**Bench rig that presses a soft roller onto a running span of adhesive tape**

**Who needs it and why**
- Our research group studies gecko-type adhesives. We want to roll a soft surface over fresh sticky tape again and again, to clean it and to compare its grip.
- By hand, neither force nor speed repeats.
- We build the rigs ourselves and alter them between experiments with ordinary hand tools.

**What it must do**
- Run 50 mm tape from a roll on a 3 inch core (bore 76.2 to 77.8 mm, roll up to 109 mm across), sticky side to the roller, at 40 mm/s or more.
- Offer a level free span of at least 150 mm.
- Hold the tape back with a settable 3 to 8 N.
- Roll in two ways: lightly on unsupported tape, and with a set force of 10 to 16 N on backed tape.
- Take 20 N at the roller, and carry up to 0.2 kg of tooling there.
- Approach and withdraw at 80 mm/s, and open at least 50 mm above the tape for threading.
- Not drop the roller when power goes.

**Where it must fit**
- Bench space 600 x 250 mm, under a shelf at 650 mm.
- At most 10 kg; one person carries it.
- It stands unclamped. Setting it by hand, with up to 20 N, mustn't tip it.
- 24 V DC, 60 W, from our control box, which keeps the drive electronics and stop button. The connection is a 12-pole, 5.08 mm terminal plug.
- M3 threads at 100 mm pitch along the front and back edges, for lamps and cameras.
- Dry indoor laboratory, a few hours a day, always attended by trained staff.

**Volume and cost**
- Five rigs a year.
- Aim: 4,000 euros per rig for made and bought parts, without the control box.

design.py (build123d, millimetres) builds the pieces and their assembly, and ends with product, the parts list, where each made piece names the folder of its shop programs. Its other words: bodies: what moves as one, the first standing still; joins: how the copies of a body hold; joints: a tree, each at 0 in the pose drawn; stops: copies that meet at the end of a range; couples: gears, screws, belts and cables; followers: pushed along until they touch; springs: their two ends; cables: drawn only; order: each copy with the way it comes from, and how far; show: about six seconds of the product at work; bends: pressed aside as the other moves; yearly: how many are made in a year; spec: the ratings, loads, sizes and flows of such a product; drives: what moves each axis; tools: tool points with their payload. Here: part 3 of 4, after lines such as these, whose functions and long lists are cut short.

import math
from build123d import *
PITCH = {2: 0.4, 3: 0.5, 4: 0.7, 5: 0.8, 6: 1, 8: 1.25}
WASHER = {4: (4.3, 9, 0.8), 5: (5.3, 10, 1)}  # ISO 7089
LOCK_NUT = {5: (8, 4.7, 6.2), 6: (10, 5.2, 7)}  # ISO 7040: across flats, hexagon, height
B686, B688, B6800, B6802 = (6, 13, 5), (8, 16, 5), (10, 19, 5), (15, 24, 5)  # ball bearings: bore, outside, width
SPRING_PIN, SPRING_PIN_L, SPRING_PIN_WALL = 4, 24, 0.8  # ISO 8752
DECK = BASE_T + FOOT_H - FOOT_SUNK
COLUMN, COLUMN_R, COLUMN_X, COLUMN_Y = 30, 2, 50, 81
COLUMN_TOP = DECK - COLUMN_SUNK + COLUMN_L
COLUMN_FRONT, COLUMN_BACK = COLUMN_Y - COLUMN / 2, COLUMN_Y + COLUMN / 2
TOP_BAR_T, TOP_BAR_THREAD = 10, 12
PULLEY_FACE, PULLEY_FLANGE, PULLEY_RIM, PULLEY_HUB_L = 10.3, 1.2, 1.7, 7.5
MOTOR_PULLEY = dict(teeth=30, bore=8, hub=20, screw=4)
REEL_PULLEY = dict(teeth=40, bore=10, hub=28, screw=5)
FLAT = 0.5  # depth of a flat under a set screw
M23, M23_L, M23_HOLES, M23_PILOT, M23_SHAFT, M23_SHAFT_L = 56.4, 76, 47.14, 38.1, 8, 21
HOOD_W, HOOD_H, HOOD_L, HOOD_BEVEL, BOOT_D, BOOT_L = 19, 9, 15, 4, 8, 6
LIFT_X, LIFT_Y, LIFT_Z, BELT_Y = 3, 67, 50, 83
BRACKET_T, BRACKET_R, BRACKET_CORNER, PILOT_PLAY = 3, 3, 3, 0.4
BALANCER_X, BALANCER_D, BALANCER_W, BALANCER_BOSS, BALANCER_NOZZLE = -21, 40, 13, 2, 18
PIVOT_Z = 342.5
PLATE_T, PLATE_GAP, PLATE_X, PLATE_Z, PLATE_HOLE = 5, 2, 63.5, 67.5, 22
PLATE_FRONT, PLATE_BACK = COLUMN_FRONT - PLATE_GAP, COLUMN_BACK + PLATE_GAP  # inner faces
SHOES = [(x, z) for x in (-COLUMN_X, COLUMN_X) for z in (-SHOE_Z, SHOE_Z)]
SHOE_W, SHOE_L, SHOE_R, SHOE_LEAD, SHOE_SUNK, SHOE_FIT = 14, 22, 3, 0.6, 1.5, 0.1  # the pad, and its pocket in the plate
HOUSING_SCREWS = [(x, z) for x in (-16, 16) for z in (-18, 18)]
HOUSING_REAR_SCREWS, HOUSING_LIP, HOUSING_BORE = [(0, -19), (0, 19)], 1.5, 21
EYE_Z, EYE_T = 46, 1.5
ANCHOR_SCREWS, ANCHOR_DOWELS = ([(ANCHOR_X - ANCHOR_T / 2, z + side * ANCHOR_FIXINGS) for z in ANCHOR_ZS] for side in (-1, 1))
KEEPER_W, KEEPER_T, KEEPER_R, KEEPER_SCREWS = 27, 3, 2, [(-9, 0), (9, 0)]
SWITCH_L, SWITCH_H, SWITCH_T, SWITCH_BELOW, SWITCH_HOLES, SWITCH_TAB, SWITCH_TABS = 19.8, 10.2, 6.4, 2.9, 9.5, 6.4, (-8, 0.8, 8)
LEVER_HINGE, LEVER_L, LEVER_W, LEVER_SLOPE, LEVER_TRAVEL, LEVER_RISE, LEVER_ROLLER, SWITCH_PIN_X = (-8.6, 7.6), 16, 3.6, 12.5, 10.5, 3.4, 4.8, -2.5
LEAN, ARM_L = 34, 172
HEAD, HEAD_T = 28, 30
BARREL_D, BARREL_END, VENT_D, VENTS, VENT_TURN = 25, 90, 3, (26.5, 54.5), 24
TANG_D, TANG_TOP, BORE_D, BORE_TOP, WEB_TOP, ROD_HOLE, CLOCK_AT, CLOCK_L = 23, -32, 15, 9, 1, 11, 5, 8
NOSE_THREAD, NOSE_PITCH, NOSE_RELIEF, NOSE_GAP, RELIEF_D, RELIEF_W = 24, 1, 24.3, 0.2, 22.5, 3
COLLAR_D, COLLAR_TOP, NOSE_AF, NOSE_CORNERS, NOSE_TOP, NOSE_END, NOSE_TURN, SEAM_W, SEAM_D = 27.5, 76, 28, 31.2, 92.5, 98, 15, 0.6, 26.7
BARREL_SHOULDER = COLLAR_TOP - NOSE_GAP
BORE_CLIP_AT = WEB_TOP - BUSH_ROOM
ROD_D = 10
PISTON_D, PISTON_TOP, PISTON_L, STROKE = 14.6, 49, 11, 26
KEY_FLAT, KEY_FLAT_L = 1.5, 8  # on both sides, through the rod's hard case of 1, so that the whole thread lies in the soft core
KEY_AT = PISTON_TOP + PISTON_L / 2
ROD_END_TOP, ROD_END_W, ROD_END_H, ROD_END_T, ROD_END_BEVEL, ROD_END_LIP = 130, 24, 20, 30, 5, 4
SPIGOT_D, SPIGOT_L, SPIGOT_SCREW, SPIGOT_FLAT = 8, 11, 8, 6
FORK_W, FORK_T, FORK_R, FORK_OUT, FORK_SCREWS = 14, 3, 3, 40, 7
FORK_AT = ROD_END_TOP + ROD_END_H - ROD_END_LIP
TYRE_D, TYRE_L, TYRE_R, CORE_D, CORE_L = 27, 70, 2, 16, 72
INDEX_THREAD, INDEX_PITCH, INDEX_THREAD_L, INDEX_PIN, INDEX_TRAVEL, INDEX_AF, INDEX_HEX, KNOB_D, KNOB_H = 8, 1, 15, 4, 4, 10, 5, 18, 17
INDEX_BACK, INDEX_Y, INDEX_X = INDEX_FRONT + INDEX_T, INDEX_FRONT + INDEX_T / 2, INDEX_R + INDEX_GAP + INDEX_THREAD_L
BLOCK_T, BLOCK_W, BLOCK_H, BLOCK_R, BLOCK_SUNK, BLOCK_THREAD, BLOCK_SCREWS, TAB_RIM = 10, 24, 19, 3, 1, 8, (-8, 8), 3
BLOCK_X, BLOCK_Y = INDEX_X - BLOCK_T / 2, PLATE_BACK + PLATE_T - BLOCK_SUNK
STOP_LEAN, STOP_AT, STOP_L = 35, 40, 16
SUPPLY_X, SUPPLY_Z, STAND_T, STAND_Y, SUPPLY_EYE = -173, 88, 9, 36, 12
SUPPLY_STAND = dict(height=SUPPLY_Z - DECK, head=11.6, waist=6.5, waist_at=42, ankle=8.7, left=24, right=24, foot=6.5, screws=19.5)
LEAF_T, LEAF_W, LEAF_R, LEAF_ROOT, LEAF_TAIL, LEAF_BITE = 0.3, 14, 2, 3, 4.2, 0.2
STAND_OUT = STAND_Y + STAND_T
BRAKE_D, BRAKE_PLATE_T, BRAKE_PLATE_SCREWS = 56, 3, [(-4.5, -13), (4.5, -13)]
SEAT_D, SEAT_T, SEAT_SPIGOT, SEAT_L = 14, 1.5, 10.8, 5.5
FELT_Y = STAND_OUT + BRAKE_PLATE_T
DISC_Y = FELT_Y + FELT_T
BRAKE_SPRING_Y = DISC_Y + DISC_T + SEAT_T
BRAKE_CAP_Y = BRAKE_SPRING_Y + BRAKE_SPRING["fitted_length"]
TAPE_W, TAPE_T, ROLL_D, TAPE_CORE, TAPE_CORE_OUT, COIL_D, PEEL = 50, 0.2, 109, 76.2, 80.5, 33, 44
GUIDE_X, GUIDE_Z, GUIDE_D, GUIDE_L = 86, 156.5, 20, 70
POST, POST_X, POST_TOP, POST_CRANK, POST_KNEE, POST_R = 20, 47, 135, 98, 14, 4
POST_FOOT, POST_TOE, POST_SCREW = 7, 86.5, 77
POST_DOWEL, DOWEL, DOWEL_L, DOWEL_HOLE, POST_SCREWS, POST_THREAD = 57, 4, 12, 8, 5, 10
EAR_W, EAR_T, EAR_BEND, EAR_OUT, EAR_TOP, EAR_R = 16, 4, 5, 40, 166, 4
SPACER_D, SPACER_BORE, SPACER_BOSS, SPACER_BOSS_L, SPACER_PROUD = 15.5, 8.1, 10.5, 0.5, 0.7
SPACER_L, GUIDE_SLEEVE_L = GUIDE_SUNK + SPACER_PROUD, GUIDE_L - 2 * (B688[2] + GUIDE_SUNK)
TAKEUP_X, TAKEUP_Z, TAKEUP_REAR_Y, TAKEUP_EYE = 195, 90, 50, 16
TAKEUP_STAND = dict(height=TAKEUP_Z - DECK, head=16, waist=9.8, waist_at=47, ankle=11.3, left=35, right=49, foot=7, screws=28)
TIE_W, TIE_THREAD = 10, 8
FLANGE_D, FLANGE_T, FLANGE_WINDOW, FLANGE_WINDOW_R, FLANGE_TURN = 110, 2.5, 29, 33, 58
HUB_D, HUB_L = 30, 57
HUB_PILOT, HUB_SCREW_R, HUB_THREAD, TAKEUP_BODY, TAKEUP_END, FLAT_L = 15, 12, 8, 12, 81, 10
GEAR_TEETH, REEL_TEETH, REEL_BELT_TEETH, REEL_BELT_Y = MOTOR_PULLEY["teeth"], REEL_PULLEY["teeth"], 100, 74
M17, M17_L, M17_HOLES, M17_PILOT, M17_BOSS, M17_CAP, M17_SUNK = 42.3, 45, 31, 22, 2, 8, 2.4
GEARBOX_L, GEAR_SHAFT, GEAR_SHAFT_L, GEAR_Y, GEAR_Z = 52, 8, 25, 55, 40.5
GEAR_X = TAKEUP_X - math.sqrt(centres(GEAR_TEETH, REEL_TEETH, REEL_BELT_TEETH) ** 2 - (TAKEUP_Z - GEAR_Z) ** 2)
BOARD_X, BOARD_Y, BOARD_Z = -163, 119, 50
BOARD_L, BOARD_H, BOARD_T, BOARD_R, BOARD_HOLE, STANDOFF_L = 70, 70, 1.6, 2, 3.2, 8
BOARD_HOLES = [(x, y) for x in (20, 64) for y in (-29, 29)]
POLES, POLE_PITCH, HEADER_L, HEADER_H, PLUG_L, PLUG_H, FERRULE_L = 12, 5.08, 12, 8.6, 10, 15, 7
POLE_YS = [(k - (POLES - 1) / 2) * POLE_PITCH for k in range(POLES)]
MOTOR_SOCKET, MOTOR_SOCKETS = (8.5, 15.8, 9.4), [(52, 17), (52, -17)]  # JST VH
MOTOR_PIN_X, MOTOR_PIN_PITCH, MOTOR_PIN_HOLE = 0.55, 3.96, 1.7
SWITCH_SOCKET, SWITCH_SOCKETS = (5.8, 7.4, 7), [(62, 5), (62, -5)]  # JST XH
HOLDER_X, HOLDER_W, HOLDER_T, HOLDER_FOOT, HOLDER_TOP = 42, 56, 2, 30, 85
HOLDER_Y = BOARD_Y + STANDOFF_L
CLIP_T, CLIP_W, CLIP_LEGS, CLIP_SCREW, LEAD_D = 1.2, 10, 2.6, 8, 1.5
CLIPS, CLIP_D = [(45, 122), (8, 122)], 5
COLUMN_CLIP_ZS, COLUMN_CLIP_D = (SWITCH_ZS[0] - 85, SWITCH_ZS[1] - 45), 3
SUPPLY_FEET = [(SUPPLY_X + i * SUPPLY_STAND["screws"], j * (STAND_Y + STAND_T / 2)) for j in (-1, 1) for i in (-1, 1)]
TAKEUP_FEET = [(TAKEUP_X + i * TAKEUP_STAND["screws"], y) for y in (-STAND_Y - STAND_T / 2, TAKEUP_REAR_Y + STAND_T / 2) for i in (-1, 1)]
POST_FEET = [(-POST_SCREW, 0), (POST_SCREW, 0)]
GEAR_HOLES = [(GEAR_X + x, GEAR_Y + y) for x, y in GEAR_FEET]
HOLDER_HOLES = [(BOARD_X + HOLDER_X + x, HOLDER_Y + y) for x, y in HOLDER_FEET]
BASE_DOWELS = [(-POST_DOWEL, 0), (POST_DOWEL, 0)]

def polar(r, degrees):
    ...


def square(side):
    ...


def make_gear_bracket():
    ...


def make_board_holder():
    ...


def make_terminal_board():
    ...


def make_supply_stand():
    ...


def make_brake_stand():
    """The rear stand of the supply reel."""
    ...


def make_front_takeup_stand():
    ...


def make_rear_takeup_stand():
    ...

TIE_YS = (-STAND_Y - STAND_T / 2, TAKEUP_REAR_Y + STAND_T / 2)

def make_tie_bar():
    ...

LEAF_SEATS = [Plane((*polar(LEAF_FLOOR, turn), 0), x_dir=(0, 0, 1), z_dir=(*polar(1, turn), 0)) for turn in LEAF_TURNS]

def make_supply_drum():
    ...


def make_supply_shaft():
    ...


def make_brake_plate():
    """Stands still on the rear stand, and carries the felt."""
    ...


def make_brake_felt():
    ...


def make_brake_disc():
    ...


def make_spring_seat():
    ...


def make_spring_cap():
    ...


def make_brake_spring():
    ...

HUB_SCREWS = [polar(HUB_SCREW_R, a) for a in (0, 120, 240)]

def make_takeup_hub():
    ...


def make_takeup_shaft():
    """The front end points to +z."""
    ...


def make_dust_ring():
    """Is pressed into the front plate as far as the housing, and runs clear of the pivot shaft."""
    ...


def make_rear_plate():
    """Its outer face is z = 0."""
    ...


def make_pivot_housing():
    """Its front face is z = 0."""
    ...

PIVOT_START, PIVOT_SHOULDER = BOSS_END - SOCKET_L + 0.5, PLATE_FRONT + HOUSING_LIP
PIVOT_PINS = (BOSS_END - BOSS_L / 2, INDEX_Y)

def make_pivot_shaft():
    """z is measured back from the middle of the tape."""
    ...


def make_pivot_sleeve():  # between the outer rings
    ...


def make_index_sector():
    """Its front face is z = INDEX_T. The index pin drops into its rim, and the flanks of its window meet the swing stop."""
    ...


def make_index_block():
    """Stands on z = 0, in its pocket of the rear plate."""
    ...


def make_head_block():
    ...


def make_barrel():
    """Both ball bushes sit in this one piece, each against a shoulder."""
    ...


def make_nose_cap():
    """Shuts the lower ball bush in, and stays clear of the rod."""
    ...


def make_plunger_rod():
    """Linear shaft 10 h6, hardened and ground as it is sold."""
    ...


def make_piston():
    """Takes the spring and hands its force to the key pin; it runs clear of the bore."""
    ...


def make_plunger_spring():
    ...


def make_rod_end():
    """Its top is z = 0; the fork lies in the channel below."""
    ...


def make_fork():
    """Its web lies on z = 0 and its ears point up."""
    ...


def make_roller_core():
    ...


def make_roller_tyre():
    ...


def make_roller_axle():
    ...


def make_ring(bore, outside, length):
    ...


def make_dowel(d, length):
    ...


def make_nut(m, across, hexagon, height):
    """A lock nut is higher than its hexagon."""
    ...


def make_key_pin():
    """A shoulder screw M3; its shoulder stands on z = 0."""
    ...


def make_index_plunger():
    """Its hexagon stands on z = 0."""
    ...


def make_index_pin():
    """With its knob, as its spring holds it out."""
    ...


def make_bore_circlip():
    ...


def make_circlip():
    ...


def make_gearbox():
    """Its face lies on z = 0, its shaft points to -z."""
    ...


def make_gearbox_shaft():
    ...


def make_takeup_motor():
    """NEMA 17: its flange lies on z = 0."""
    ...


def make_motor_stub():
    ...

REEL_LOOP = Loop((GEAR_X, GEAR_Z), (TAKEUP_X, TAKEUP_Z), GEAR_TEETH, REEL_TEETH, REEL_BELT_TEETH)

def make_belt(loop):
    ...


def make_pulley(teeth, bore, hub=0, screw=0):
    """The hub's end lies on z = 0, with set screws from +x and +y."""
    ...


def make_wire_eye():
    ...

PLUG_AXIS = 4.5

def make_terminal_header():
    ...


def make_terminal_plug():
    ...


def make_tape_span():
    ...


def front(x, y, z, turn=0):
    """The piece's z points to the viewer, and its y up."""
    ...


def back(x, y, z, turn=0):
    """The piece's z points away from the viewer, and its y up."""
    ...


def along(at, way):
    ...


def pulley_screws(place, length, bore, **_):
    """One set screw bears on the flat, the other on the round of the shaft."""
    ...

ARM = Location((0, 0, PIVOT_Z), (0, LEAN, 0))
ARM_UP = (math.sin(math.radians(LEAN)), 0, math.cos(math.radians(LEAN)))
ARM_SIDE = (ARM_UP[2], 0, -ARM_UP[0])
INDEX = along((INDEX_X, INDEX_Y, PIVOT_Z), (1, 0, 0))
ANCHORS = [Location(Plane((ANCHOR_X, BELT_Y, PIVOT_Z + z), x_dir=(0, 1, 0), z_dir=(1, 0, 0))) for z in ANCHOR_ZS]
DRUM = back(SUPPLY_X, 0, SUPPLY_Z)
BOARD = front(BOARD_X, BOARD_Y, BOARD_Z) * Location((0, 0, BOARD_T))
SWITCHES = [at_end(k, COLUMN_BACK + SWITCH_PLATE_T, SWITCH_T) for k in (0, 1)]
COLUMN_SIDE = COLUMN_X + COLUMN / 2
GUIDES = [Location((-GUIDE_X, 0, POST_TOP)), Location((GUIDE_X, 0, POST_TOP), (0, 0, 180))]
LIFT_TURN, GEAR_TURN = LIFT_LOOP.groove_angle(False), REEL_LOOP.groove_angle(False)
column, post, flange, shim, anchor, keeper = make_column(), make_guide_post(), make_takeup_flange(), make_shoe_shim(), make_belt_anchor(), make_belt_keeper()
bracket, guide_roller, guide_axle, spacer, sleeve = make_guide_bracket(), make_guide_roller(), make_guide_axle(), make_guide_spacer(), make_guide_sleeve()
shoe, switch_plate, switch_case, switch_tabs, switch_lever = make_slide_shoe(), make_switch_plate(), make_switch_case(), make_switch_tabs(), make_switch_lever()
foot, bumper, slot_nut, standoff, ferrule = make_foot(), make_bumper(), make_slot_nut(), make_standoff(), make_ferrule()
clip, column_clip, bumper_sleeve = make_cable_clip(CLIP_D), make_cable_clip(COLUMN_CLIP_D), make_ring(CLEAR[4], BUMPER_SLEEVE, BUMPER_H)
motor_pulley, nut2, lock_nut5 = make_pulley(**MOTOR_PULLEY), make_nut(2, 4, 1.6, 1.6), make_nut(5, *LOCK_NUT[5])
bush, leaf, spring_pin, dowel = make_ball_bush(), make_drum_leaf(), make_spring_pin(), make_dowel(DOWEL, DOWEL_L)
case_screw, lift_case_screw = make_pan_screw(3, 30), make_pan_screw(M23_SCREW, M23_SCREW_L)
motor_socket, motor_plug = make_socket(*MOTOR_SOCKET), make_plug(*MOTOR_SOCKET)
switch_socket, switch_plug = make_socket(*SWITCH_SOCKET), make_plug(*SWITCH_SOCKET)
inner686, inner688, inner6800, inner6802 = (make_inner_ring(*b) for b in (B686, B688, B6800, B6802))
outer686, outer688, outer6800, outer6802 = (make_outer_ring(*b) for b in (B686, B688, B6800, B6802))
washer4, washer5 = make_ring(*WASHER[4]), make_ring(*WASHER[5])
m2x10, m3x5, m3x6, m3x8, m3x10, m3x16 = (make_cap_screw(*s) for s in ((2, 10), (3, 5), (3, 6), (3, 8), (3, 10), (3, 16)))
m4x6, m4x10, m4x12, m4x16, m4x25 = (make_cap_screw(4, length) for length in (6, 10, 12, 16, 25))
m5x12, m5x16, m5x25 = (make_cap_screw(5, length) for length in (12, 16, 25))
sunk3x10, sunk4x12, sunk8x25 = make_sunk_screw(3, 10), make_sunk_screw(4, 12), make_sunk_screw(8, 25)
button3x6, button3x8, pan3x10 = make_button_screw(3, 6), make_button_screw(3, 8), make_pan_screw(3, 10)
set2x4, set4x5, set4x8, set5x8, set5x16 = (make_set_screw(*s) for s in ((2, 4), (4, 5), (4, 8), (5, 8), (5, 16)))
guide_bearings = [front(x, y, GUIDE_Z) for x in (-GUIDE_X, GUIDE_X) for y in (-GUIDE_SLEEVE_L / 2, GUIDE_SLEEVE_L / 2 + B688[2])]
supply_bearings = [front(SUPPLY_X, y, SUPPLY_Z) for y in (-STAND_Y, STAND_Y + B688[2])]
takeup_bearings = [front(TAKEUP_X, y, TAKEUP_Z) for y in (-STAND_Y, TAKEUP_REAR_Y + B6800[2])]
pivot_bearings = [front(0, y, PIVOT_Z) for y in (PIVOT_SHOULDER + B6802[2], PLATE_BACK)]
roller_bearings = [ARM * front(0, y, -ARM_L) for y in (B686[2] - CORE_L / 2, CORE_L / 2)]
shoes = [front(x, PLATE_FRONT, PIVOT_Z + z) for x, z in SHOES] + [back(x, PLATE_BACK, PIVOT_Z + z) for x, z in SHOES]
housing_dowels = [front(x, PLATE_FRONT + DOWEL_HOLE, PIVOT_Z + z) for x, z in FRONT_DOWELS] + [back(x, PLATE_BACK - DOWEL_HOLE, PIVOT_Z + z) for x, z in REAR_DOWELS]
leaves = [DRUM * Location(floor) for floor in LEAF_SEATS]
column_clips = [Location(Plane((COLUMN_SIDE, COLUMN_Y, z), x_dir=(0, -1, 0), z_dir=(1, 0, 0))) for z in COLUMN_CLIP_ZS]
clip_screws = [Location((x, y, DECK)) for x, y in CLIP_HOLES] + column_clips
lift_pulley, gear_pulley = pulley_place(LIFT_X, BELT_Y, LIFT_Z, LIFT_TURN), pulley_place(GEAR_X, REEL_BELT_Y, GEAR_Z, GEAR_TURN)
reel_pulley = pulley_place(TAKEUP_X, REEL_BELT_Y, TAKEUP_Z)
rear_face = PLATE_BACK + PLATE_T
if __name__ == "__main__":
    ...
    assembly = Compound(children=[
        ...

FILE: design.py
        front(0, rear_face, PIVOT_Z) * make_rear_plate(),  # Rear plate-1
        *[place * shoe for place in shoes],  # Slide shoe
        *[place * Location((0, 0, PLATE_T)) * washer5 for place in shoes],  # Shoe washer
        *[place * Location((0, 0, PLATE_T + WASHER[5][2])) * m5x16 for place in shoes],  # Shoe screw
        *[back(x, PLATE_BACK + SHOE_SUNK, PIVOT_Z + z) * shim for x, z in SHOES],  # Shoe shim
        front(0, PLATE_FRONT, PIVOT_Z) * make_dust_ring(),  # Dust ring-1
        front(0, PLATE_FRONT, PIVOT_Z) * make_pivot_housing(),  # Pivot housing-1
        *[place * dowel for place in housing_dowels],  # Housing dowel
        *[front(x, PLATE_FRONT - PLATE_T, PIVOT_Z + z) * m4x10 for x, z in HOUSING_SCREWS],  # Front plate screw
        *[back(x, rear_face, PIVOT_Z + z) * m4x12 for x, z in HOUSING_REAR_SCREWS],  # Rear plate screw
        *[place * anchor for place in ANCHORS],  # Belt anchor
        *[place * keeper for place in ANCHORS],  # Belt keeper
        *[place * Location((x, y, KEEPER_T)) * m3x10 for place in ANCHORS for x, y in KEEPER_SCREWS],  # Keeper screw
        *[back(x, PLATE_BACK - DOWEL_HOLE, PIVOT_Z + z) * dowel for x, z in ANCHOR_DOWELS],  # Anchor dowel
        *[back(x, rear_face, PIVOT_Z + z) * m4x12 for x, z in ANCHOR_SCREWS],  # Anchor screw
        back(STOP_AT, PLATE_BACK, PIVOT_Z) * make_dowel(DOWEL, STOP_L),  # Swing stop-1
        back(BLOCK_X, BLOCK_Y, PIVOT_Z) * make_index_block(),  # Index block-1
        *[front(BLOCK_X, PLATE_BACK, PIVOT_Z + z) * sunk3x10 for z in BLOCK_SCREWS],  # Index block screw
        INDEX * make_index_plunger(),  # Index plunger-1
        INDEX * make_index_pin(),  # Index pin-1
        back(0, rear_face, PIVOT_Z + EYE_Z) * make_wire_eye(),  # Wire eye-1
        back(0, rear_face + EYE_T, PIVOT_Z + EYE_Z) * m4x6,  # Wire eye screw-1
        *[place * outer6802 for place in pivot_bearings],  # Pivot bearing outer
        *[place * inner6802 for place in pivot_bearings],  # Pivot bearing inner

        ARM * back(0, 0, 0) * make_pivot_shaft(),  # Pivot shaft-1
        back(0, PIVOT_SHOULDER + B6802[2], PIVOT_Z) * make_pivot_sleeve(),  # Pivot sleeve-1
        back(0, PLATE_BACK, PIVOT_Z) * make_circlip(),  # Circlip-1
        ARM * front(0, INDEX_BACK, 0) * make_index_sector(),  # Index sector-1
        *[ARM * Location((SPRING_PIN_L / 2, y, 0), (90, 90, 0)) * spring_pin for y in PIVOT_PINS],  # Pivot pin
        ARM * make_head_block(),  # Head block-1
        ARM * back(0, -HEAD_T / 2, -CLOCK_AT) * make_dowel(DOWEL, CLOCK_L),  # Barrel dowel-1
        ARM * make_barrel(),  # Barrel-1
        ARM * Location((0, 0, 0), (0, 0, NOSE_TURN)) * make_nose_cap(),  # Nose cap-1
        *[ARM * Location((0, 0, -at)) * bush for at in (BARREL_END, WEB_TOP)],  # Rod bush
        ARM * Location((0, 0, -BORE_CLIP_AT)) * make_bore_circlip(),  # Bush circlip-1
        ARM * Location((0, 0, -PISTON_TOP)) * make_plunger_spring(),  # Plunger spring-1
        ARM * make_piston(),  # Piston-1
        ARM * make_plunger_rod(),  # Plunger rod-1
        ARM * back(0, ROD_D / 2 - KEY_FLAT, -KEY_AT) * make_key_pin(),  # Key pin-1
        ARM * Location((0, 0, -ROD_END_TOP)) * make_rod_end(),  # Rod end-1
        ARM * along((SPIGOT_D / 2 - FLAT + 8, 0, -ROD_END_TOP - SPIGOT_SCREW), (1, 0, 0)) * set4x8,  # Rod set screw-1
        ARM * Location((0, 0, -FORK_AT), (180, 0, 0)) * make_fork(),  # Fork-1
        *[ARM * Location((0, y, -FORK_AT - FORK_T), (180, 0, 0)) * sunk3x10 for y in (-FORK_SCREWS, FORK_SCREWS)],  # Fork screw
        ARM * front(0, 0, -ARM_L) * make_roller_axle(),  # Roller axle-1
        *[ARM * along((0, side * FORK_OUT, -ARM_L), (0, side, 0)) * pan3x10 for side in (-1, 1)],  # Axle screw
        ARM * front(0, 0, -ARM_L) * make_roller_core(),  # Roller core-1
        ARM * front(0, 0, -ARM_L) * make_roller_tyre(),  # Roller tyre-1
        *[place * outer686 for place in roller_bearings],  # Roller bearing outer
        *[place * inner686 for place in roller_bearings],  # Roller bearing inner

        back(SUPPLY_X, -STAND_OUT, SUPPLY_Z) * make_supply_stand(),  # Supply stand-1
        front(SUPPLY_X, STAND_OUT, SUPPLY_Z) * make_brake_stand(),  # Brake stand-1
        *[Location((x, y, DECK + SUPPLY_STAND["foot"])) * m5x16 for x, y in SUPPLY_FEET],  # Supply stand screw
        *[place * outer688 for place in supply_bearings],  # Supply bearing outer
        *[place * inner688 for place in supply_bearings],  # Supply bearing inner
        DRUM * make_supply_shaft(),  # Supply shaft-1
        DRUM * make_supply_drum(),  # Supply drum-1
        *[place * leaf for place in leaves],  # Drum leaf
        *[place * Location((0, 0, LEAF_T)) * button3x6 for place in leaves],  # Leaf screw
        back(SUPPLY_X, STAND_OUT, SUPPLY_Z) * make_brake_plate(),  # Brake plate-1
        *[back(SUPPLY_X + x, FELT_Y, SUPPLY_Z + z) * sunk3x10 for x, z in BRAKE_PLATE_SCREWS],  # Brake plate screw
        back(SUPPLY_X, FELT_Y, SUPPLY_Z) * make_brake_felt(),  # Brake felt-1
        back(SUPPLY_X, DISC_Y, SUPPLY_Z) * make_brake_disc(),  # Brake disc-1

        back(SUPPLY_X, BRAKE_SPRING_Y - SEAT_T, SUPPLY_Z) * make_spring_seat(),  # Spring seat-1
        back(SUPPLY_X, BRAKE_SPRING_Y, SUPPLY_Z) * make_brake_spring(),  # Brake spring-1
        front(SUPPLY_X, BRAKE_CAP_Y + SEAT_T, SUPPLY_Z) * make_spring_cap(),  # Spring cap-1
        back(SUPPLY_X, BRAKE_CAP_Y + SEAT_T, SUPPLY_Z) * make_nut(6, *LOCK_NUT[6]),  # Brake nut-1
        front(SUPPLY_X, TAPE_W / 2, SUPPLY_Z) * make_ring(TAPE_CORE, TAPE_CORE_OUT, TAPE_W),  # Tape core-1
        front(SUPPLY_X, TAPE_W / 2, SUPPLY_Z) * make_ring(TAPE_CORE_OUT, ROLL_D, TAPE_W),  # Tape roll-1
        front(0, 0, 0) * make_tape_span(),  # Tape span-1
        front(TAKEUP_X, TAPE_W / 2, TAKEUP_Z) * make_ring(HUB_D, COIL_D, TAPE_W),  # Tape coil-1

        back(0, 0, DECK) * post,  # Guide post-1
        front(0, 0, DECK) * post,  # Guide post-2
        *[Location((x, y, DECK - DOWEL_L / 2)) * dowel for x, y in BASE_DOWELS],  # Post dowel
        *[Location((x, y, DECK + POST_FOOT)) * m5x16 for x, y in POST_FEET],  # Post screw
        *[place * bracket for place in GUIDES],  # Guide bracket
        *[place * Location((0, y, EAR_T)) * sunk4x12 for place in GUIDES for y in (-POST_SCREWS, POST_SCREWS)],  # Guide bracket screw
        *[place * back(0, 0, GUIDE_Z - POST_TOP) * guide_axle for place in GUIDES],  # Guide axle
        *[place * along((side * EAR_W / 2, EAR_T / 2 - EAR_OUT, GUIDE_Z - POST_TOP), (side, 0, 0)) * set2x4 for place in GUIDES for side in (-1, 1)],  # Axle set screw
        *[along((x, side * (GUIDE_L / 2 + SPACER_PROUD), GUIDE_Z), (0, -side, 0)) * spacer for x in (-GUIDE_X, GUIDE_X) for side in (-1, 1)],  # Guide spacer
        *[front(x, GUIDE_SLEEVE_L / 2, GUIDE_Z) * sleeve for x in (-GUIDE_X, GUIDE_X)],  # Guide sleeve
        *[front(x, 0, GUIDE_Z) * guide_roller for x in (-GUIDE_X, GUIDE_X)],  # Guide roller
        *[place * outer688 for place in guide_bearings],  # Guide bearing outer
        *[place * inner688 for place in guide_bearings],  # Guide bearing inner

        back(TAKEUP_X, -STAND_Y - STAND_T, TAKEUP_Z) * make_front_takeup_stand(),  # Front take-up stand-1
        front(TAKEUP_X, TAKEUP_REAR_Y + STAND_T, TAKEUP_Z) * make_rear_takeup_stand(),  # Rear take-up stand-1
        *[Location((x, y, DECK + TAKEUP_STAND["foot"])) * m5x16 for x, y in TAKEUP_FEET],  # Take-up stand screw
        Location((TAKEUP_X + TAKEUP_STAND["right"], 0, DECK)) * make_tie_bar(),  # Tie bar-1
        *[along((TAKEUP_X + TAKEUP_STAND["right"] + TIE_W, y, DECK + TAKEUP_STAND["foot"] / 2), (1, 0, 0)) * m3x16 for y in TIE_YS],  # Tie bar screw
        *[place * outer6800 for place in takeup_bearings],  # Take-up bearing outer
        *[place * inner6800 for place in takeup_bearings],  # Take-up bearing inner
        front(TAKEUP_X, 0, TAKEUP_Z) * make_takeup_shaft(),  # Take-up shaft-1
        front(TAKEUP_X, 0, TAKEUP_Z) * make_takeup_hub(),  # Take-up hub-1
        Location((TAKEUP_X, 0, TAKEUP_Z + TAKEUP_BODY / 2 - FLAT + 8)) * set4x8,  # Hub set screw-1
        *[front(TAKEUP_X, y, TAKEUP_Z) * flange for y in (-HUB_L / 2, HUB_L / 2 + FLANGE_T)],  # Take-up flange
        *[along((TAKEUP_X + x, side * (HUB_L / 2 + FLANGE_T), TAKEUP_Z + z), (0, side, 0)) * button3x8 for side in (-1, 1) for x, z in HUB_SCREWS],  # Flange screw
        reel_pulley * make_pulley(**REEL_PULLEY),  # Reel pulley-1
        *[place * set5x8 for place in pulley_screws(reel_pulley, 8, **REEL_PULLEY)],  # Reel pulley screw
        front(GEAR_X, REEL_BELT_Y, GEAR_Z) * make_belt(REEL_LOOP),  # Reel belt-1
        Location((GEAR_X, GEAR_Y, DECK)) * make_gear_bracket(),  # Gear bracket-1
        *[Location((x, y, DECK + BRACKET_T)) * washer4 for x, y in GEAR_HOLES],  # Gear bracket washer
        *[Location((x, y, DECK + BRACKET_T + WASHER[4][2])) * m4x12 for x, y in GEAR_HOLES],  # Gear bracket screw
        front(GEAR_X, GEAR_Y, GEAR_Z) * make_gearbox(),  # Gearbox-1
        front(GEAR_X, GEAR_Y, GEAR_Z, GEAR_TURN) * make_gearbox_shaft(),  # Gearbox shaft-1
        front(GEAR_X, GEAR_Y - GEARBOX_L, GEAR_Z) * make_takeup_motor(),  # Take-up motor-1
        front(GEAR_X, GEAR_Y - GEARBOX_L - M17_L + 2, GEAR_Z) * make_motor_stub(),  # Motor stub-1
        *[front(GEAR_X + x, GEAR_Y - GEARBOX_L - M17_L + M17_SUNK, GEAR_Z + z) * case_screw for x, z in square(M17_HOLES)],  # Motor case screw
        *[back(GEAR_X + x, GEAR_Y + BRACKET_T, GEAR_Z + z) * m3x8 for x, z in square(M17_HOLES)],  # Gearbox screw
        gear_pulley * motor_pulley,  # Gear pulley-1
        *[place * set4x5 for place in pulley_screws(gear_pulley, 5, **MOTOR_PULLEY)],  # Gear pulley screw

        Location((BOARD_X + HOLDER_X, HOLDER_Y, DECK)) * make_board_holder(),  # Board holder-1
        *[Location((x, y, DECK + HOLDER_T)) * m4x10 for x, y in HOLDER_HOLES],  # Holder screw
        *[front(BOARD_X + x, HOLDER_Y, BOARD_Z + z) * standoff for x, z in BOARD_HOLES],  # Standoff
        *[back(BOARD_X + x, HOLDER_Y + HOLDER_T, BOARD_Z + z) * m3x6 for x, z in BOARD_HOLES],  # Standoff screw
        front(BOARD_X, BOARD_Y, BOARD_Z) * make_terminal_board(),  # Terminal board-1
        *[BOARD * Location(at) * m3x5 for at in BOARD_HOLES],  # Board screw
        BOARD * make_terminal_header(),  # Terminal header-1
        BOARD * make_terminal_plug(),  # Terminal plug-1
        *[BOARD * along((-PLUG_L, y, PLUG_AXIS), (-1, 0, 0)) * ferrule for y in POLE_YS],  # Ferrule
        *[BOARD * Location(at) * motor_socket for at in MOTOR_SOCKETS],  # Motor socket
        *[BOARD * Location(at) * motor_plug for at in MOTOR_SOCKETS],  # Motor plug
        *[BOARD * Location(at) * switch_socket for at in SWITCH_SOCKETS],  # Switch socket
        *[BOARD * Location(at) * switch_plug for at in SWITCH_SOCKETS],  # Switch plug
        *[Location((x, y, DECK), (0, 0, -90)) * clip for x, y in CLIPS],  # Cable clip
        *[place * Location((-COLUMN_CLIP_D / 2 - CLIP_SCREW, 0, 0)) * column_clip for place in column_clips],  # Column clip
        *[place * Location((0, 0, CLIP_LEGS)) * washer4 for place in clip_screws],  # Clip washer
        *[place * Location((0, 0, CLIP_LEGS + WASHER[4][2])) * m4x10 for place in clip_screws],  # Clip screw
    ])


# ======== Product
AL, AL_SHEET, SS, STEEL = "aluminium 6061-T6", "aluminium 5052-H32", "stainless steel 303", "mild steel S235"
LEFT, RIGHT, FORE, AFT, ABOVE, BELOW = [-1, 0, 0], [1, 0, 0], [0, -1, 0], [0, 1, 0], [0, 0, 1], [0, 0, -1]
ARM_DOWN = [-v for v in ARM_UP]
SWING = [-STOP_LEAN - LEAN, STOP_LEAN - LEAN]


def made(folder, material, finish="aluminium", **more):
    return {"folder": folder, "material": material, "finish": finish, **more}


def bought(name, finish, material=None, grams=None, **more):
    return {"bought": name, "finish": finish, **({"material": material, "grams": grams} if material else {}), **more}


def thread(m, start, end, male=False, pitch=None):
    return {"male": male, "d": m, "pitch": pitch or PITCH[m], "from": list(start), "to": list(end)}


def each(name, first, last=None):
    """Copies 1 to first, or first to last."""
    return [f"{name}-{k}" for k in (range(first, last + 1) if last else range(1, first + 1))]


def put(copies, way=None, travel=30):
    copies = [copies] if isinstance(copies, str) else copies
    return {"put": copies, "from": list(way), "travel": travel} if way else {"put": copies}


def rings(name, k):
    return [f"{name} bearing outer-{k}", f"{name} bearing inner-{k}"]


def hinge(name, at, on="frame", **more):
    return {"name": name, "type": "hinge", "on": on, "moves": name, "at": list(at), "axis": AFT, **more}


def pulley(grams, teeth, bore, hub, screw):
    screws = [thread(screw, (x * bore / 2, y * bore / 2, PULLEY_HUB_L / 2), (x * hub / 2, y * hub / 2, PULLEY_HUB_L / 2)) for x, y in ((1, 0), (0, 1))]
    return bought(f"timing pulley HTD 3M, {teeth} teeth, 9 mm belt, bore {bore}", "aluminium", "aluminium 6061", grams, threads=screws)


def pulley_steps(name, turn=0):
    ways = [polar(1, turn + a) for a in (90, 180)]
    return [put(f"{name}-1", AFT), *[put(f"{name} screw-{k}", (x, 0, z), 12) for k, (x, z) in enumerate(ways, 1)]]


def feed(degrees):
    """The take-up's angle, and those to which the tape turns all that it touches."""
    fed = lambda d: round(degrees * COIL_D / d)
    return {"take-up": -degrees, "supply": -fed(ROLL_D), "left guide": fed(GUIDE_D), "right guide": fed(GUIDE_D), "roller": -fed(TYRE_D)}


def index(lean):
    """The knob is pulled, the arm swung to that lean, and the pin let into the sector's hole."""
    return [{"move": {"index": INDEX_TRAVEL}, "seconds": 0.15}, {"move": {"swing": lean - LEAN}, "seconds": 0.45}, {"move": {"index": 0}, "seconds": 0.15}]


def lever(name, k):
    at = (SWITCHES[k] * Location((*LEVER_HINGE, SWITCH_T / 2))).position
    return hinge(name, at, axis=(FORE, AFT)[k], range=[0, LEVER_TRAVEL])


def cable(d, finish, *points):
    return {"d": d, "finish": finish, "through": [["frame", list(at), list(way)] for at, way in points]}


def into_plug(at, socket, up=0):
    return (BOARD_X + at[0], BOARD_Y - BOARD_T - socket[2] - 3, BOARD_Z + at[1] + up), AFT


LIFT_MOTOR = "NEMA stepper motor 23, 56 x 76, D shaft 8, 1.9 N m, 2.8 A, with cable hood"
GEAR_MOTOR = "NEMA 17 stepper motor 0.45 N m, 1.7 A, with planetary gearbox 5:1, D shaft 8"
IDLER = "toothed idler HTD 3M, 40 teeth, 9 mm belt, with ball bearings, bore 5"
SWITCH = "subminiature microswitch with lever, roller, 20 x 10, 5 A, solder"
BUMPER = "rubber bush 16 x 8, bonded to a steel sleeve of 10, for an M4 screw"
LEAD = "lead of the control box: screw terminal plug MSTB 5.08 mm, 12 poles, 12 A 250 V, wired with ferrules"
INDEX_PLUNGER = "index plunger M8x1, pin 4, travel 4, no rest position"
TAPE = "adhesive masking tape 50 mm on a 3 inch core"
# Set screws, the nose cap and the screws in moving metal go in with medium threadlocker
BLACK_SCREWS = {
    "Column screw": "ISO10642 M8x25", "Top bar screw": "ISO4762 M8x25", "Lift bracket screw": "ISO4762 M5x12", "Lift motor screw": "ISO4762 M5x16",
    "Lift pulley screw": "ISO4026 M4x5", "Idler bolt": "ISO4762 M5x25", "Tension screw": "ISO4762 M4x25", "Tension lock screw": "ISO4026 M5x16",
    "Balancer screw": "ISO4762 M5x25", "Bumper screw": "ISO4762 M4x16", "Switch plate screw": "ISO4762 M4x10", "Switch screw": "ISO4762 M2x10",
    "Rod set screw": "ISO4026 M4x8", "Supply stand screw": "ISO4762 M5x16",
    "Post screw": "ISO4762 M5x16", "Axle set screw": "ISO4026 M2x4", "Take-up stand screw": "ISO4762 M5x16", "Tie bar screw": "ISO4762 M3x16",
    "Hub set screw": "ISO4026 M4x8", "Reel pulley screw": "ISO4026 M5x8", "Gear bracket screw": "ISO4762 M4x12", "Gear bracket washer": "ISO7089 M4",
    "Gearbox screw": "ISO4762 M3x8", "Gear pulley screw": "ISO4026 M4x5", "Holder screw": "ISO4762 M4x10", "Clip screw": "ISO4762 M4x10",
    "Clip washer": "ISO7089 M4", "Switch plate washer": "ISO7089 M4", "Switch nut": "ISO4032 M2", "Lift motor nut": "ISO7040 M5",
}
BRIGHT_PARTS = {
    "Shoe screw": "ISO4762 M5x16", "Shoe washer": "ISO7089 M5", "Front plate screw": "ISO4762 M4x10", "Rear plate screw": "ISO4762 M4x12",
    "Keeper screw": "ISO4762 M3x10", "Anchor screw": "ISO4762 M4x12", "Anchor dowel": "ISO2338 4x12", "Wire eye screw": "ISO4762 M4x6", "Leaf screw": "ISO7380 M3x6",
    "Index block screw": "ISO10642 M3x10", "Brake plate screw": "ISO10642 M3x10",
    "Fork screw": "ISO10642 M3x10", "Axle screw": "ISO7045 M3x10", "Guide bracket screw": "ISO10642 M4x12", "Flange screw": "ISO7380 M3x8",
    "Standoff screw": "ISO4762 M3x6", "Board screw": "ISO4762 M3x5", "Brake nut": "ISO7040 M6",
    "Motor case screw": "ISO7045 M3x30", "Post dowel": "ISO2338 4x12", "Housing dowel": "ISO2338 4x12", "Barrel dowel": "ISO2338 4x8", "Swing stop": "ISO2338 4x16",
    **{f"{name} bearing {ring}": f"BEARING {size}" for name, size in (("Pivot", 6802), ("Roller", 686), ("Supply", 688), ("Guide", 688), ("Take-up", 6800)) for ring in ("outer", "inner")},
}

HOOD_EXIT = (LIFT_X, LIFT_Y - M23_L + 0.5 + HOOD_L + BOOT_L, LIFT_Z + M23 / 2 + HOOD_H / 2)
LEADS_EXIT = (GEAR_X, GEAR_Y - GEARBOX_L - M17_L + 4.5, GEAR_Z + M17 / 2 + 1)
CLIP_Z = DECK + CLIP_T + CLIP_D / 2
BUNDLE = [(0, 0), *[polar((CLIP_D - LEAD_D) / 2, 360 * k / 7) for k in range(7)]]  # eight leads in a clip
FERRULE_X, FERRULE_Y = BOARD_X - PLUG_L - FERRULE_L, BOARD_Y - BOARD_T - PLUG_AXIS


def along_the_rear(dy, dz):
    """Through both clips on the base, and behind the left column."""
    clips = [((x + dx, y + dy, CLIP_Z + dz), LEFT) for x, y in CLIPS for dx in (7, -7)]
    return clips + [((-28 + dz, 120 + dy, 38), (-0.3, -0.1, 1)), ((-56, 110 + dy, 72 + dz), (-1, -0.5, 0))]


def motor_lead(k, colour):
    """One of the take-up motor's four leads, over the motor and along the rear edge to its plug."""
    (x, y, z), (dy, dz) = LEADS_EXIT, BUNDLE[(0, 5, 6, 7)[k]]
    plug = into_plug(MOTOR_SOCKETS[1], MOTOR_SOCKET, (k - 1.5) * MOTOR_PIN_PITCH)
    return cable(LEAD_D, colour, ((x + 1.6 * k - 2.4, y, z), (-0.1, 0.4, 1)), ((x - 9 + 1.5 * k, y + 32, z + 5 + 1.6 * k), (-0.35, 1, 0)), ((88 + 1.5 * k, 32, z + 1.5 * k), (-0.5, 1, -0.6)),
                 ((73 + 1.5 * k, 62, 38), (-0.1, 1, -0.6)), ((71 + 1.5 * k, 100, 20), (-0.3, 1, -0.2)), *along_the_rear(dy, dz),
                 ((-92, 92 + dy, 52 + dz), (-0.6, -0.4, -0.7)), ((plug[0][0] + 4, 88, plug[0][2]), (-0.7, 0.3, -0.3)), plug)


def switch_lead(k, core):
    """A core of the twin lead of the low (0) or the high (1) switch, from its common or its normally closed tab through the column's clip to its plug."""
    x, y, z = (SWITCHES[k] * Location((SWITCH_TABS[2 * core], 2.2 - SWITCH_BELOW - SWITCH_TAB, SWITCH_T / 2))).position
    by, clip = (core - 0.5) * LEAD_D, COLUMN_CLIP_ZS[k]
    cx, cy = COLUMN_SIDE + CLIP_T + COLUMN_CLIP_D / 2, COLUMN_Y + CLIP_SCREW + COLUMN_CLIP_D / 2 + by
    hang = [((80, 76 + by, 370), BELOW), ((80, 75 + by, 180), BELOW), ((83, 75 + by, 110), BELOW), ((78, 84 + by, 80), (-0.4, 1, -0.6))] if k else [((cx, cy + 6, 90), (0, 0.2, -1))]
    dy, dz = BUNDLE[1 + 2 * (1 - k) + core]
    return cable(LEAD_D, "#c9ccd6 plastic", ((x, y + SWITCH_T / 4, z), AFT), ((x - 3, 112 + by, clip + 30), (-0.2, -0.2, -1)), ((cx, cy, clip + 7), BELOW), ((cx, cy, clip - 7), BELOW), *hang,
                 ((67 + 3 * k, 114 + by, 45), (-0.1, 0.3, -1)), *along_the_rear(dy, dz),
                 ((-88, 88 + by, 54 + 9 * k), (-0.7, -0.2, -0.6)), into_plug(SWITCH_SOCKETS[1 - k], SWITCH_SOCKET, 2.5 * (core - 0.5)))


def cabinet_wire(k, colour):
    """From a pole of the terminal plug toward the control box; the wires run on side by side in two bundles of six."""
    y, z = FERRULE_Y + (k % 4 - 1.5) * 2.1 - 16 * (k >= 6), (33, 38, 47)[k // 4]
    drop = [((FERRULE_X - 7, y + 4, z + 9), (-0.1, -0.6, -1)), ((FERRULE_X - 16, y, z + 3), (-1, 0, -0.2))] if k >= 6 else []
    return cable(2.1, colour, ((FERRULE_X, FERRULE_Y, BOARD_Z + POLE_YS[k]), LEFT), *drop, ((-222, y, z), (-1, 0, -0.1)), ((-310, y, 1.1 + 2.1 * (k // 4)), (-1, 0, -0.1)))


# Lift motor: chopper driver set to 1.7 A of the motor's 2.8, which gives 1.15 N m and 80 N at the belt; terminal poles 1 to 4, motor socket 1, black 4 x 0.75 cable.
# Take-up motor: chopper driver set to 1.15 A of the motor's 1.7, which gives 0.3 N m and, after gearbox and belt, 1.8 N m at the reel; terminal poles 9 to 12, motor socket 2, four 0.35 leads.
# Limit switches, normally closed, 24 V, 10 mA: poles 6 (0 V, bonded to the frame) and 7 (+24 V), inputs on poles 5 (high) and 8 (low); grey twin leads, 2 x 0.25.
# Both switch sockets have 24 V on pin 1, for the normally closed tab, and the input on pin 2, for the common one.
# A resettable fuse of 100 mA on the board, right at pole 7, guards their tracks, plugs and leads; the solder tabs are sleeved with heat shrink, which isn't drawn
CABLES = [
    cable(6, "black rubber", (HOOD_EXIT, AFT), ((-22, 31, 87), (-1, 0.1, 0.05)), ((-56, 31, 86), (-1, 0, -0.1)), ((-90, 34, 80), (-1, 0.4, -0.25)), ((-110, 70, 69), (-0.1, 1, -0.1)), into_plug(MOTOR_SOCKETS[0], MOTOR_SOCKET)),
    *[motor_lead(k, colour) for k, colour in enumerate(("#1d9a62 plastic", "black plastic", "#c42030 plastic", "#2a6fd6 plastic"))],
    *[switch_lead(k, core) for k in (0, 1) for core in (0, 1)],
    *[cabinet_wire(k, colour) for k, colour in enumerate(["black plastic"] * 5 + ["#c9b037 plastic"] + ["black plastic"] * 2 + ["#2a7fe0 plastic"] * 4)],
    # The balancer's wire rope
    {"d": 0.8, "finish": "stainless steel", "through": [["frame", [0, COLUMN_BACK + BALANCER_BOSS + 5, COLUMN_TOP + TOP_BAR_T / 2 - BALANCER_NOZZLE], BELOW],
                                                        ["carriage", [0, PLATE_BACK + PLATE_T + EYE_T / 2, PIVOT_Z + EYE_Z + 13], BELOW]]},
]


def guide_roller_group(k):
    """A roller is built up aside."""
    first, second = 2 * k - 1, 2 * k
    return {"group": f"guide roller {k}", "steps": [
        put(f"Guide roller-{k}"), put(rings("Guide", first), FORE), put(f"Guide sleeve-{k}", AFT, 70), put(rings("Guide", second), AFT),
        put(f"Guide spacer-{first}", FORE, 10), put(f"Guide spacer-{second}", AFT, 10)]}


def guide_steps(k, head, outward, inward):
    """Bracket, roller and axle go on their post."""
    pair = 2 * k - 1, 2 * k
    return [
        put(f"Guide bracket-{k}", ABOVE), put(each("Guide bracket screw", *pair), ABOVE), put(f"@guide roller {k}", ABOVE),
        put(f"Guide axle-{k}", head, 85), put(f"Axle set screw-{pair[0]}", outward, 8), put(f"Axle set screw-{pair[1]}", inward, 8)]


def switch_steps(k):
    """A switch is screwed to its plate aside."""
    pair = 2 * k - 1, 2 * k
    return [
        {"group": f"switch {k}", "steps": [
            put(f"Switch plate-{k}"), put([f"Limit switch{part}-{k}" for part in ("", " tabs", " lever")], AFT), put(each("Switch screw", *pair), AFT), put(each("Switch nut", *pair), FORE)]},
        put(f"@switch {k}", AFT), put(f"Switch plate washer-{k}", AFT), put(f"Switch plate screw-{k}", AFT),
        put([f"Bumper-{k}", f"Bumper sleeve-{k}"], AFT), put(f"Bumper screw-{k}", AFT)]


def anchor_steps(k, way):
    """A clamp comes down, or up, between the carriage's plates, and is pushed back onto its dowel."""
    return [
        {"group": f"belt clamp {k}", "steps": [
            put(f"Belt anchor-{k}"), put(f"Anchor dowel-{k}", AFT, 12), put(f"Belt keeper-{k}", RIGHT, 10), put(each("Keeper screw", 2 * k - 1, 2 * k), RIGHT, 15)]},
        {"put": [f"@belt clamp {k}"], "path": [[0, -PLATE_T, 0], [v * 50 for v in way]]}, put(f"Anchor screw-{k}", AFT)]


def leaf_steps(k):
    way = (DRUM * Location(LEAF_SEATS[k - 1])).z_axis.direction
    return [put(f"Drum leaf-{k}", way, 10), put(f"Leaf screw-{k}", way, 10)]


ORDER = [
    put("Base-1"), put(each("Foot", 4), BELOW), put(each("Post dowel", 2), ABOVE),
    put("Lift bracket-1", ABOVE), put(each("Lift bracket screw", 4), ABOVE),
    put(["Lift motor-1", "Lift motor shaft-1", *each("Lift motor case screw", 4)], FORE, 40), put(each("Lift motor screw", 4), FORE, 95), put(each("Lift motor nut", 4), AFT),
    *pulley_steps("Lift pulley", LIFT_TURN),
    put("Guide post-2", ABOVE), put("Post screw-2", ABOVE),
    {"group": "take-up drive", "steps": [
        put("Gear bracket-1"), put(["Gearbox-1", "Gearbox shaft-1", "Take-up motor-1", "Motor stub-1"], FORE, 40), put(each("Motor case screw", 4), FORE, 45),
        put(each("Gearbox screw", 4), AFT), *pulley_steps("Gear pulley", GEAR_TURN)]},
    put("@take-up drive", ABOVE),
    {"group": "front take-up stand", "steps": [put("Front take-up stand-1"), put(rings("Take-up", 1), AFT)]},
    {"group": "rear take-up stand", "steps": [put("Rear take-up stand-1"), put(rings("Take-up", 2), FORE)]},
    {"group": "take-up reel", "steps": [
        put("Take-up hub-1"), put("Take-up shaft-1", AFT, 80), put("Hub set screw-1", ABOVE, 12),
        put("Take-up flange-1", FORE), put(each("Flange screw", 3), FORE), put("Take-up flange-2", AFT, 60), put(each("Flange screw", 4, 6), AFT),
        put("@front take-up stand", FORE), put("@rear take-up stand", AFT, 40), put("Tie bar-1", RIGHT), put(each("Tie bar screw", 2), RIGHT),
        *pulley_steps("Reel pulley")]},
    put("@take-up reel", ABOVE, 130), put(each("Take-up stand screw", 4), ABOVE),
    {"put": ["Reel belt-1"], "in_place": "wound"}, put(each("Gear bracket washer", 4), ABOVE), put(each("Gear bracket screw", 4), ABOVE),
    guide_roller_group(2), *guide_steps(2, FORE, RIGHT, LEFT),
    guide_roller_group(1), {"group": "guide 1", "steps": [put("Guide post-1"), *guide_steps(1, AFT, LEFT, RIGHT)]}, put("@guide 1", ABOVE), put("Post screw-1", ABOVE),
    put(each("Column", 2), ABOVE), put(each("Column screw", 2), BELOW),
    put(["Slot nut-3", "Slot nut-5"], ABOVE, 390), put("Slot nut-1", ABOVE, 330),
    {"group": "rear plate", "steps": [put("Rear plate-1"), put("Swing stop-1", AFT), put("Index block-1", AFT), put(each("Index block screw", 2), FORE)]},
    {"group": "carriage", "steps": [
        put("Pivot housing-1"), put(each("Housing dowel", 2), FORE), put(each("Housing dowel", 3, 4), AFT),
        put(rings("Pivot", 1), AFT, 40), put("Pivot sleeve-1", AFT, 40), put(rings("Pivot", 2), AFT),
        put("Front plate-1", FORE), put(each("Front plate screw", 4), FORE), put("Dust ring-1", FORE), put("Pivot shaft-1", FORE, 70), put("Circlip-1", AFT),
        put("@rear plate", AFT), put(each("Rear plate screw", 2), AFT),
        put(each("Slide shoe", 4), AFT, 10), put(each("Shoe shim", 4), FORE, 10), put(each("Slide shoe", 5, 8), FORE, 10),
        put(each("Shoe washer", 4), FORE), put(each("Shoe screw", 4), FORE), put(each("Shoe washer", 5, 8), AFT), put(each("Shoe screw", 5, 8), AFT)]},
    put("@carriage", ABOVE, 280), put(["Slot nut-2", "Slot nut-6"], ABOVE, 120), put("Slot nut-4", ABOVE), *switch_steps(1), *switch_steps(2),
    {"group": "head frame", "steps": [
        put("Idler yoke-1"), put(["Idler wheel-1", "Idler sleeve-1"], BELOW, 40), put("Idler bolt-1", FORE),
        put("Top bar-1", ABOVE), put(each("Tension screw", 2), ABOVE), put("Tension lock screw-1", ABOVE),
        put("Balancer-1", AFT), put("Balancer screw-1", AFT)]},
    put("@head frame", ABOVE, 70), put(each("Top bar screw", 2), ABOVE), put("Wire eye-1", AFT), put("Wire eye screw-1", AFT),
    *anchor_steps(1, ABOVE), *anchor_steps(2, BELOW), {"put": ["Lift belt-1"], "in_place": "threaded"},
    put("Index sector-1", AFT), put("Pivot pin-2", [-v for v in ARM_SIDE], 26), put(["Index plunger-1", "Index pin-1"], RIGHT),
    put("Board holder-1", ABOVE), put(each("Holder screw", 2), ABOVE), put(each("Standoff", 4), FORE), put(each("Standoff screw", 4), AFT),
    {"group": "board", "steps": [put("Terminal board-1"), put(["Terminal header-1", *each("Motor socket", 2), *each("Switch socket", 2)], FORE)]},
    put("@board", ABOVE, 80), put(each("Board screw", 4), FORE),
    {"group": "front supply stand", "steps": [put("Supply stand-1"), put(rings("Supply", 1), AFT)]},
    {"group": "rear supply stand", "steps": [
        put("Brake stand-1"), put(rings("Supply", 2), FORE), put("Brake plate-1", AFT), put(each("Brake plate screw", 2), AFT), put("Brake felt-1", AFT)]},
    {"group": "supply reel", "steps": [
        put("Supply drum-1"), put("Supply shaft-1", FORE, 140), *[step for k in (1, 2, 3, 4) for step in leaf_steps(k)],
        put(["Tape core-1", "Tape roll-1"], FORE, 75), put("@front supply stand", FORE), put("@rear supply stand", AFT, 80),
        put("Brake disc-1", AFT, 65), put("Spring seat-1", AFT, 65), put("Brake spring-1", AFT, 60), put("Spring cap-1", AFT, 25), put("Brake nut-1", AFT, 20)]},
    put("@supply reel", ABOVE, 130), put(each("Supply stand screw", 4), ABOVE),
    {"group": "roller", "steps": [put("Roller core-1"), put("Roller tyre-1", FORE, 75), put(rings("Roller", 2), AFT), put("Roller axle-1", FORE, 80), put(rings("Roller", 1), FORE)]},
    {"group": "rod", "steps": [put("Plunger rod-1"), put("Piston-1", ARM_UP, 95)]},
    {"group": "arm", "steps": [
        put("Head block-1"), put("Barrel-1", ARM_DOWN, 50), put("Barrel dowel-1", FORE, 12), put("Rod bush-2", ARM_UP, 40), put("Bush circlip-1", ARM_UP, 10),
        put("Plunger spring-1", ARM_DOWN, 85), put("@rod", ARM_DOWN, 125), put("Key pin-1", AFT, 20), put("Rod bush-1", ARM_DOWN, 85), put("Nose cap-1", ARM_DOWN, 70),
        put("Rod end-1", ARM_DOWN), put("Rod set screw-1", ARM_SIDE, 12), put("Fork-1", ARM_DOWN), put(each("Fork screw", 2), ARM_DOWN),
        put("@roller", ARM_DOWN), put("Axle screw-1", FORE), put("Axle screw-2", AFT)]},
    put("@arm", FORE), put("Pivot pin-1", ARM_SIDE, 26),
    put([*each("Motor plug", 2), *each("Switch plug", 2)], FORE, 12), put(["Terminal plug-1", *each("Ferrule", POLES)], LEFT, 12),
    put(each("Cable clip", 2), ABOVE), put(each("Clip washer", 2), ABOVE), put(each("Clip screw", 2), ABOVE),
    put(each("Column clip", 2), RIGHT), put(each("Clip washer", 3, 4), RIGHT), put(each("Clip screw", 3, 4), RIGHT),
    {"put": ["Tape coil-1"], "in_place": "wound"}, {"put": ["Tape span-1"], "in_place": "threaded"},
]

product = {
    "name": "Gecko adhesive tape and roller rig",
    "yearly": 5,
    "pieces": {
        "Base": made("base", AL),
        "Column": made("column", "aluminium 6063-T6", "anodised aluminium"),
        "Top bar": made("top_bar", AL),
        "Idler yoke": made("idler_yoke", AL),
        "Lift bracket": made("lift_bracket", STEEL, "black paint"),
        "Gear bracket": made("gear_bracket", STEEL, "black paint"),
        "Switch plate": made("switch_plate", "stainless steel 304", "stainless steel"),
        "Board holder": made("board_holder", AL_SHEET),
        "Terminal board": made("terminal_board", "FR4", "green plastic"),
        "Supply stand": made("supply_stand", AL),
        "Brake stand": made("brake_stand", AL),
        "Supply drum": made("supply_drum", AL),
        "Drum leaf": made("drum_leaf", "stainless spring steel 301", "stainless steel", flexible=True),
        "Supply shaft": made("supply_shaft", SS, "stainless steel"),
        "Brake plate": made("brake_plate", AL_SHEET),
        "Brake felt": made("brake_felt", "felt", "#d8d2c4 felt"),
        "Brake disc": made("brake_disc", "stainless steel 304", "stainless steel"),
        "Brake spring": made("brake_spring", "spring steel", "spring steel"),
        "Spring seat": made("spring_seat", "brass C360", "brass"),
        "Spring cap": made("spring_cap", "brass C360", "brass"),
        "Guide post": made("guide_post", AL),
        "Guide bracket": made("guide_bracket", AL_SHEET),
        "Guide roller": made("guide_roller", "acetal (POM)", "#f1eee6 plastic"),
        "Guide axle": made("guide_axle", SS, "stainless steel"),
        "Guide spacer": made("guide_spacer", "brass C360", "brass"),
        "Guide sleeve": made("guide_sleeve", AL),
        "Front take-up stand": made("front_takeup_stand", AL),
        "Rear take-up stand": made("rear_takeup_stand", AL),
        "Tie bar": made("tie_bar", AL),
        "Take-up shaft": made("takeup_shaft", SS, "stainless steel"),
        "Take-up hub": made("takeup_hub", AL),
        "Take-up flange": made("takeup_flange", AL_SHEET),
        "Front plate": made("front_plate", AL),
        "Rear plate": made("rear_plate", AL),
        "Slide shoe": made("slide_shoe", "acetal (POM)", "#f1eee6 plastic"),
        "Shoe shim": made("shoe_shim", "stainless steel 304", "stainless steel"),
        "Dust ring": made("dust_ring", "acetal (POM)", "black plastic"),
        "Pivot housing": made("pivot_housing", AL),
        "Belt anchor": made("belt_anchor", AL),
        "Belt keeper": made("belt_keeper", AL_SHEET),
        "Index sector": made("index_sector", AL),
        "Index block": made("index_block", AL),
        "Pivot shaft": made("pivot_shaft", SS, "stainless steel"),
        "Pivot sleeve": made("pivot_sleeve", AL),
        "Head block": made("head_block", AL),
        "Barrel": made("barrel", AL, threads=[thread(NOSE_THREAD, (0, 0, -BARREL_END), (0, 0, -BARREL_SHOULDER - RELIEF_W), True, NOSE_PITCH)]),
        "Nose cap": made("nose_cap", AL, threads=[thread(NOSE_THREAD, (0, 0, -COLLAR_TOP), (0, 0, RELIEF_W - BARREL_END), False, NOSE_PITCH)]),
        "Plunger rod": made("plunger_rod", "hardened shaft steel", "ground steel"),
        "Piston": made("piston", "acetal (POM)", "#f1eee6 plastic"),
        "Plunger spring": made("plunger_spring", "spring steel", "spring steel"),
        "Rod end": made("rod_end", AL),
        "Fork": made("fork", STEEL, "black paint"),
        "Roller axle": made("roller_axle", SS, "stainless steel"),
        "Roller core": made("roller_core", AL),
        "Roller tyre": made("roller_tyre", "silicone", "#1f4fe6 plastic"),
        "Lift motor": bought(LIFT_MOTOR, "black paint", "laminated steel", 1020),
        "Lift motor shaft": bought(LIFT_MOTOR, "ground steel", SS, 35),
        "Lift motor case screw": bought(LIFT_MOTOR, "zinc steel", "mild steel", 0.7),
        "Take-up motor": bought(GEAR_MOTOR, "black paint", "laminated steel", 300, threads=[thread(3, (x, y, M17_L / 2), (x, y, M17_CAP)) for x, y in square(M17_HOLES)]),
        "Motor stub": bought(GEAR_MOTOR, "ground steel", SS, 0.2),
        "Gearbox": bought(GEAR_MOTOR, "aluminium", "steel and aluminium", 250, threads=[thread(3, (x, y, 0), (x, y, 8)) for x, y in square(M17_HOLES)]),

        "Gearbox shaft": bought(GEAR_MOTOR, "ground steel", SS, 14),
        "Lift pulley": pulley(24.3, **MOTOR_PULLEY),
        "Gear pulley": pulley(24.3, **MOTOR_PULLEY),
        "Reel pulley": pulley(45.7, **REEL_PULLEY),
        "Idler wheel": bought(IDLER, "aluminium", "aluminium 6061", 40),
        "Idler sleeve": bought(IDLER, "ground steel", "bearing steel", 4),
        # The lift belt is an open length that ends in its two anchors and travels with them; it is drawn as one closed loop that stays in place
        "Lift belt": bought("timing belt HTD 3M, 9 wide, open, 951 long", "black rubber", "rubber", 20, flexible=True),
        "Reel belt": bought("timing belt HTD 3M, 9 wide, endless, 300 long, 100 teeth", "black rubber", "rubber", 6, flexible=True),
        # The balancer carries the 1.25 kg that the lift moves, so that it stays up without power; its pull is not listed under springs
        "Balancer": bought("constant-force spring balancer 12 N, 300 mm of wire rope", "black plastic", "pa6", 55),
        "Wire eye": bought("crimped eye for 0.8 mm wire rope, M4", "stainless steel", "stainless steel 304", 1),
        "Limit switch": bought(SWITCH, "black plastic", "pbt", 1.3),
        "Limit switch tabs": bought(SWITCH, "silver-plated", "brass", 0.28),
        "Limit switch lever": bought(SWITCH, "stainless steel", "stainless steel 301", 0.25),
        "Slot nut": bought("T-slot nut with sprung ball for 30 x 30 profile, slot 8, M4", "zinc steel", "mild steel", 10, threads=[thread(4, (0, 0, 1.2), (0, 0, -5.5))]),
        "Bumper": bought(BUMPER, "black rubber", "rubber", 1.2),
        "Bumper sleeve": bought(BUMPER, "zinc steel", "mild steel", 3.9),
        "Foot": bought("FOOT 20x3", "black rubber"),
        "Circlip": bought("shaft circlip DIN 471 15 x 1, groove 14.3 x 1.1", "blackened spring steel", "spring steel", 0.7, flexible=True),
        "Bush circlip": bought("bore circlip DIN 472 19 x 1, groove 20 x 1.1", "blackened spring steel", "spring steel", 0.8, flexible=True),
        "Rod bush": bought("linear ball bush 10 x 19 x 29, standard, 372 N", "ground steel", "bearing steel", 30),
        "Key pin": bought("shoulder screw 4 x 10, M3, 12.9", "blackened steel", "alloy steel 12.9", 2.1, threads=[thread(3, (0, 0, -1.5), (0, 0, -7), True)]),
        "Pivot pin": bought("slotted spring pin ISO 8752 4 x 24, heavy duty, 11.24 kN", "oiled spring steel", "spring steel", 1.4),
        "Index plunger": bought(INDEX_PLUNGER, "zinc steel", "zinc steel", 6, threads=[thread(INDEX_THREAD, (0, 0, -1), (0, 0, -INDEX_THREAD_L), True, INDEX_PITCH)]),
        "Index pin": bought(INDEX_PLUNGER, "black plastic", "steel pin, blackened, with a pa6 knob", 6),
        "Standoff": bought("hexagon standoff M3 x 8, female-female, 5.5 across flats, brass", "brass", "brass", 1.4, threads=[thread(3, (0, 0, z), (0, 0, STANDOFF_L / 2)) for z in (0, STANDOFF_L)]),
        "Cable clip": bought(f"nylon P-clip {CLIP_D} mm, 10 wide, M4, black", "black plastic", "pa6", 0.6, flexible=True),
        "Column clip": bought(f"nylon P-clip {COLUMN_CLIP_D} mm, 10 wide, M4, black", "black plastic", "pa6", 0.5, flexible=True),
        "Terminal header": bought("pcb header MSTBA 5.08 mm, 12 poles, 12 A 250 V", "#2f9a45 plastic", "pa6", 5),
        "Terminal plug": bought(LEAD, "#4cc060 plastic", "pa6", 20),
        "Ferrule": bought(LEAD, "#b3202a plastic", "copper", 0.15),
        "Motor socket": bought("pcb header JST VH, 4 poles, 10 A", "white plastic", "pa6", 1.2),
        "Motor plug": bought("plug JST VH, 4 poles, 10 A", "white plastic", "pa6", 1.2),
        "Switch socket": bought("pcb header JST XH, 2 poles, 3 A", "white plastic", "pa6", 0.3),
        "Switch plug": bought("plug JST XH, 2 poles, 3 A", "white plastic", "pa6", 0.3),
        "Tape core": bought(TAPE, "#5a4632 card", "card", 20, prop=True),
        "Tape roll": bought(TAPE, "#f9bd3c paper", "paper", 170, prop=True),
        "Tape span": bought(TAPE, "#f6e276 paper", "paper", 3, prop=True, flexible=True),
        "Tape coil": bought(TAPE, "#f6d852 paper", "paper", 6, prop=True),
        **{name: bought(size, "blackened steel") for name, size in BLACK_SCREWS.items()},
        **{name: bought(size, "stainless steel") for name, size in BRIGHT_PARTS.items()},
    },
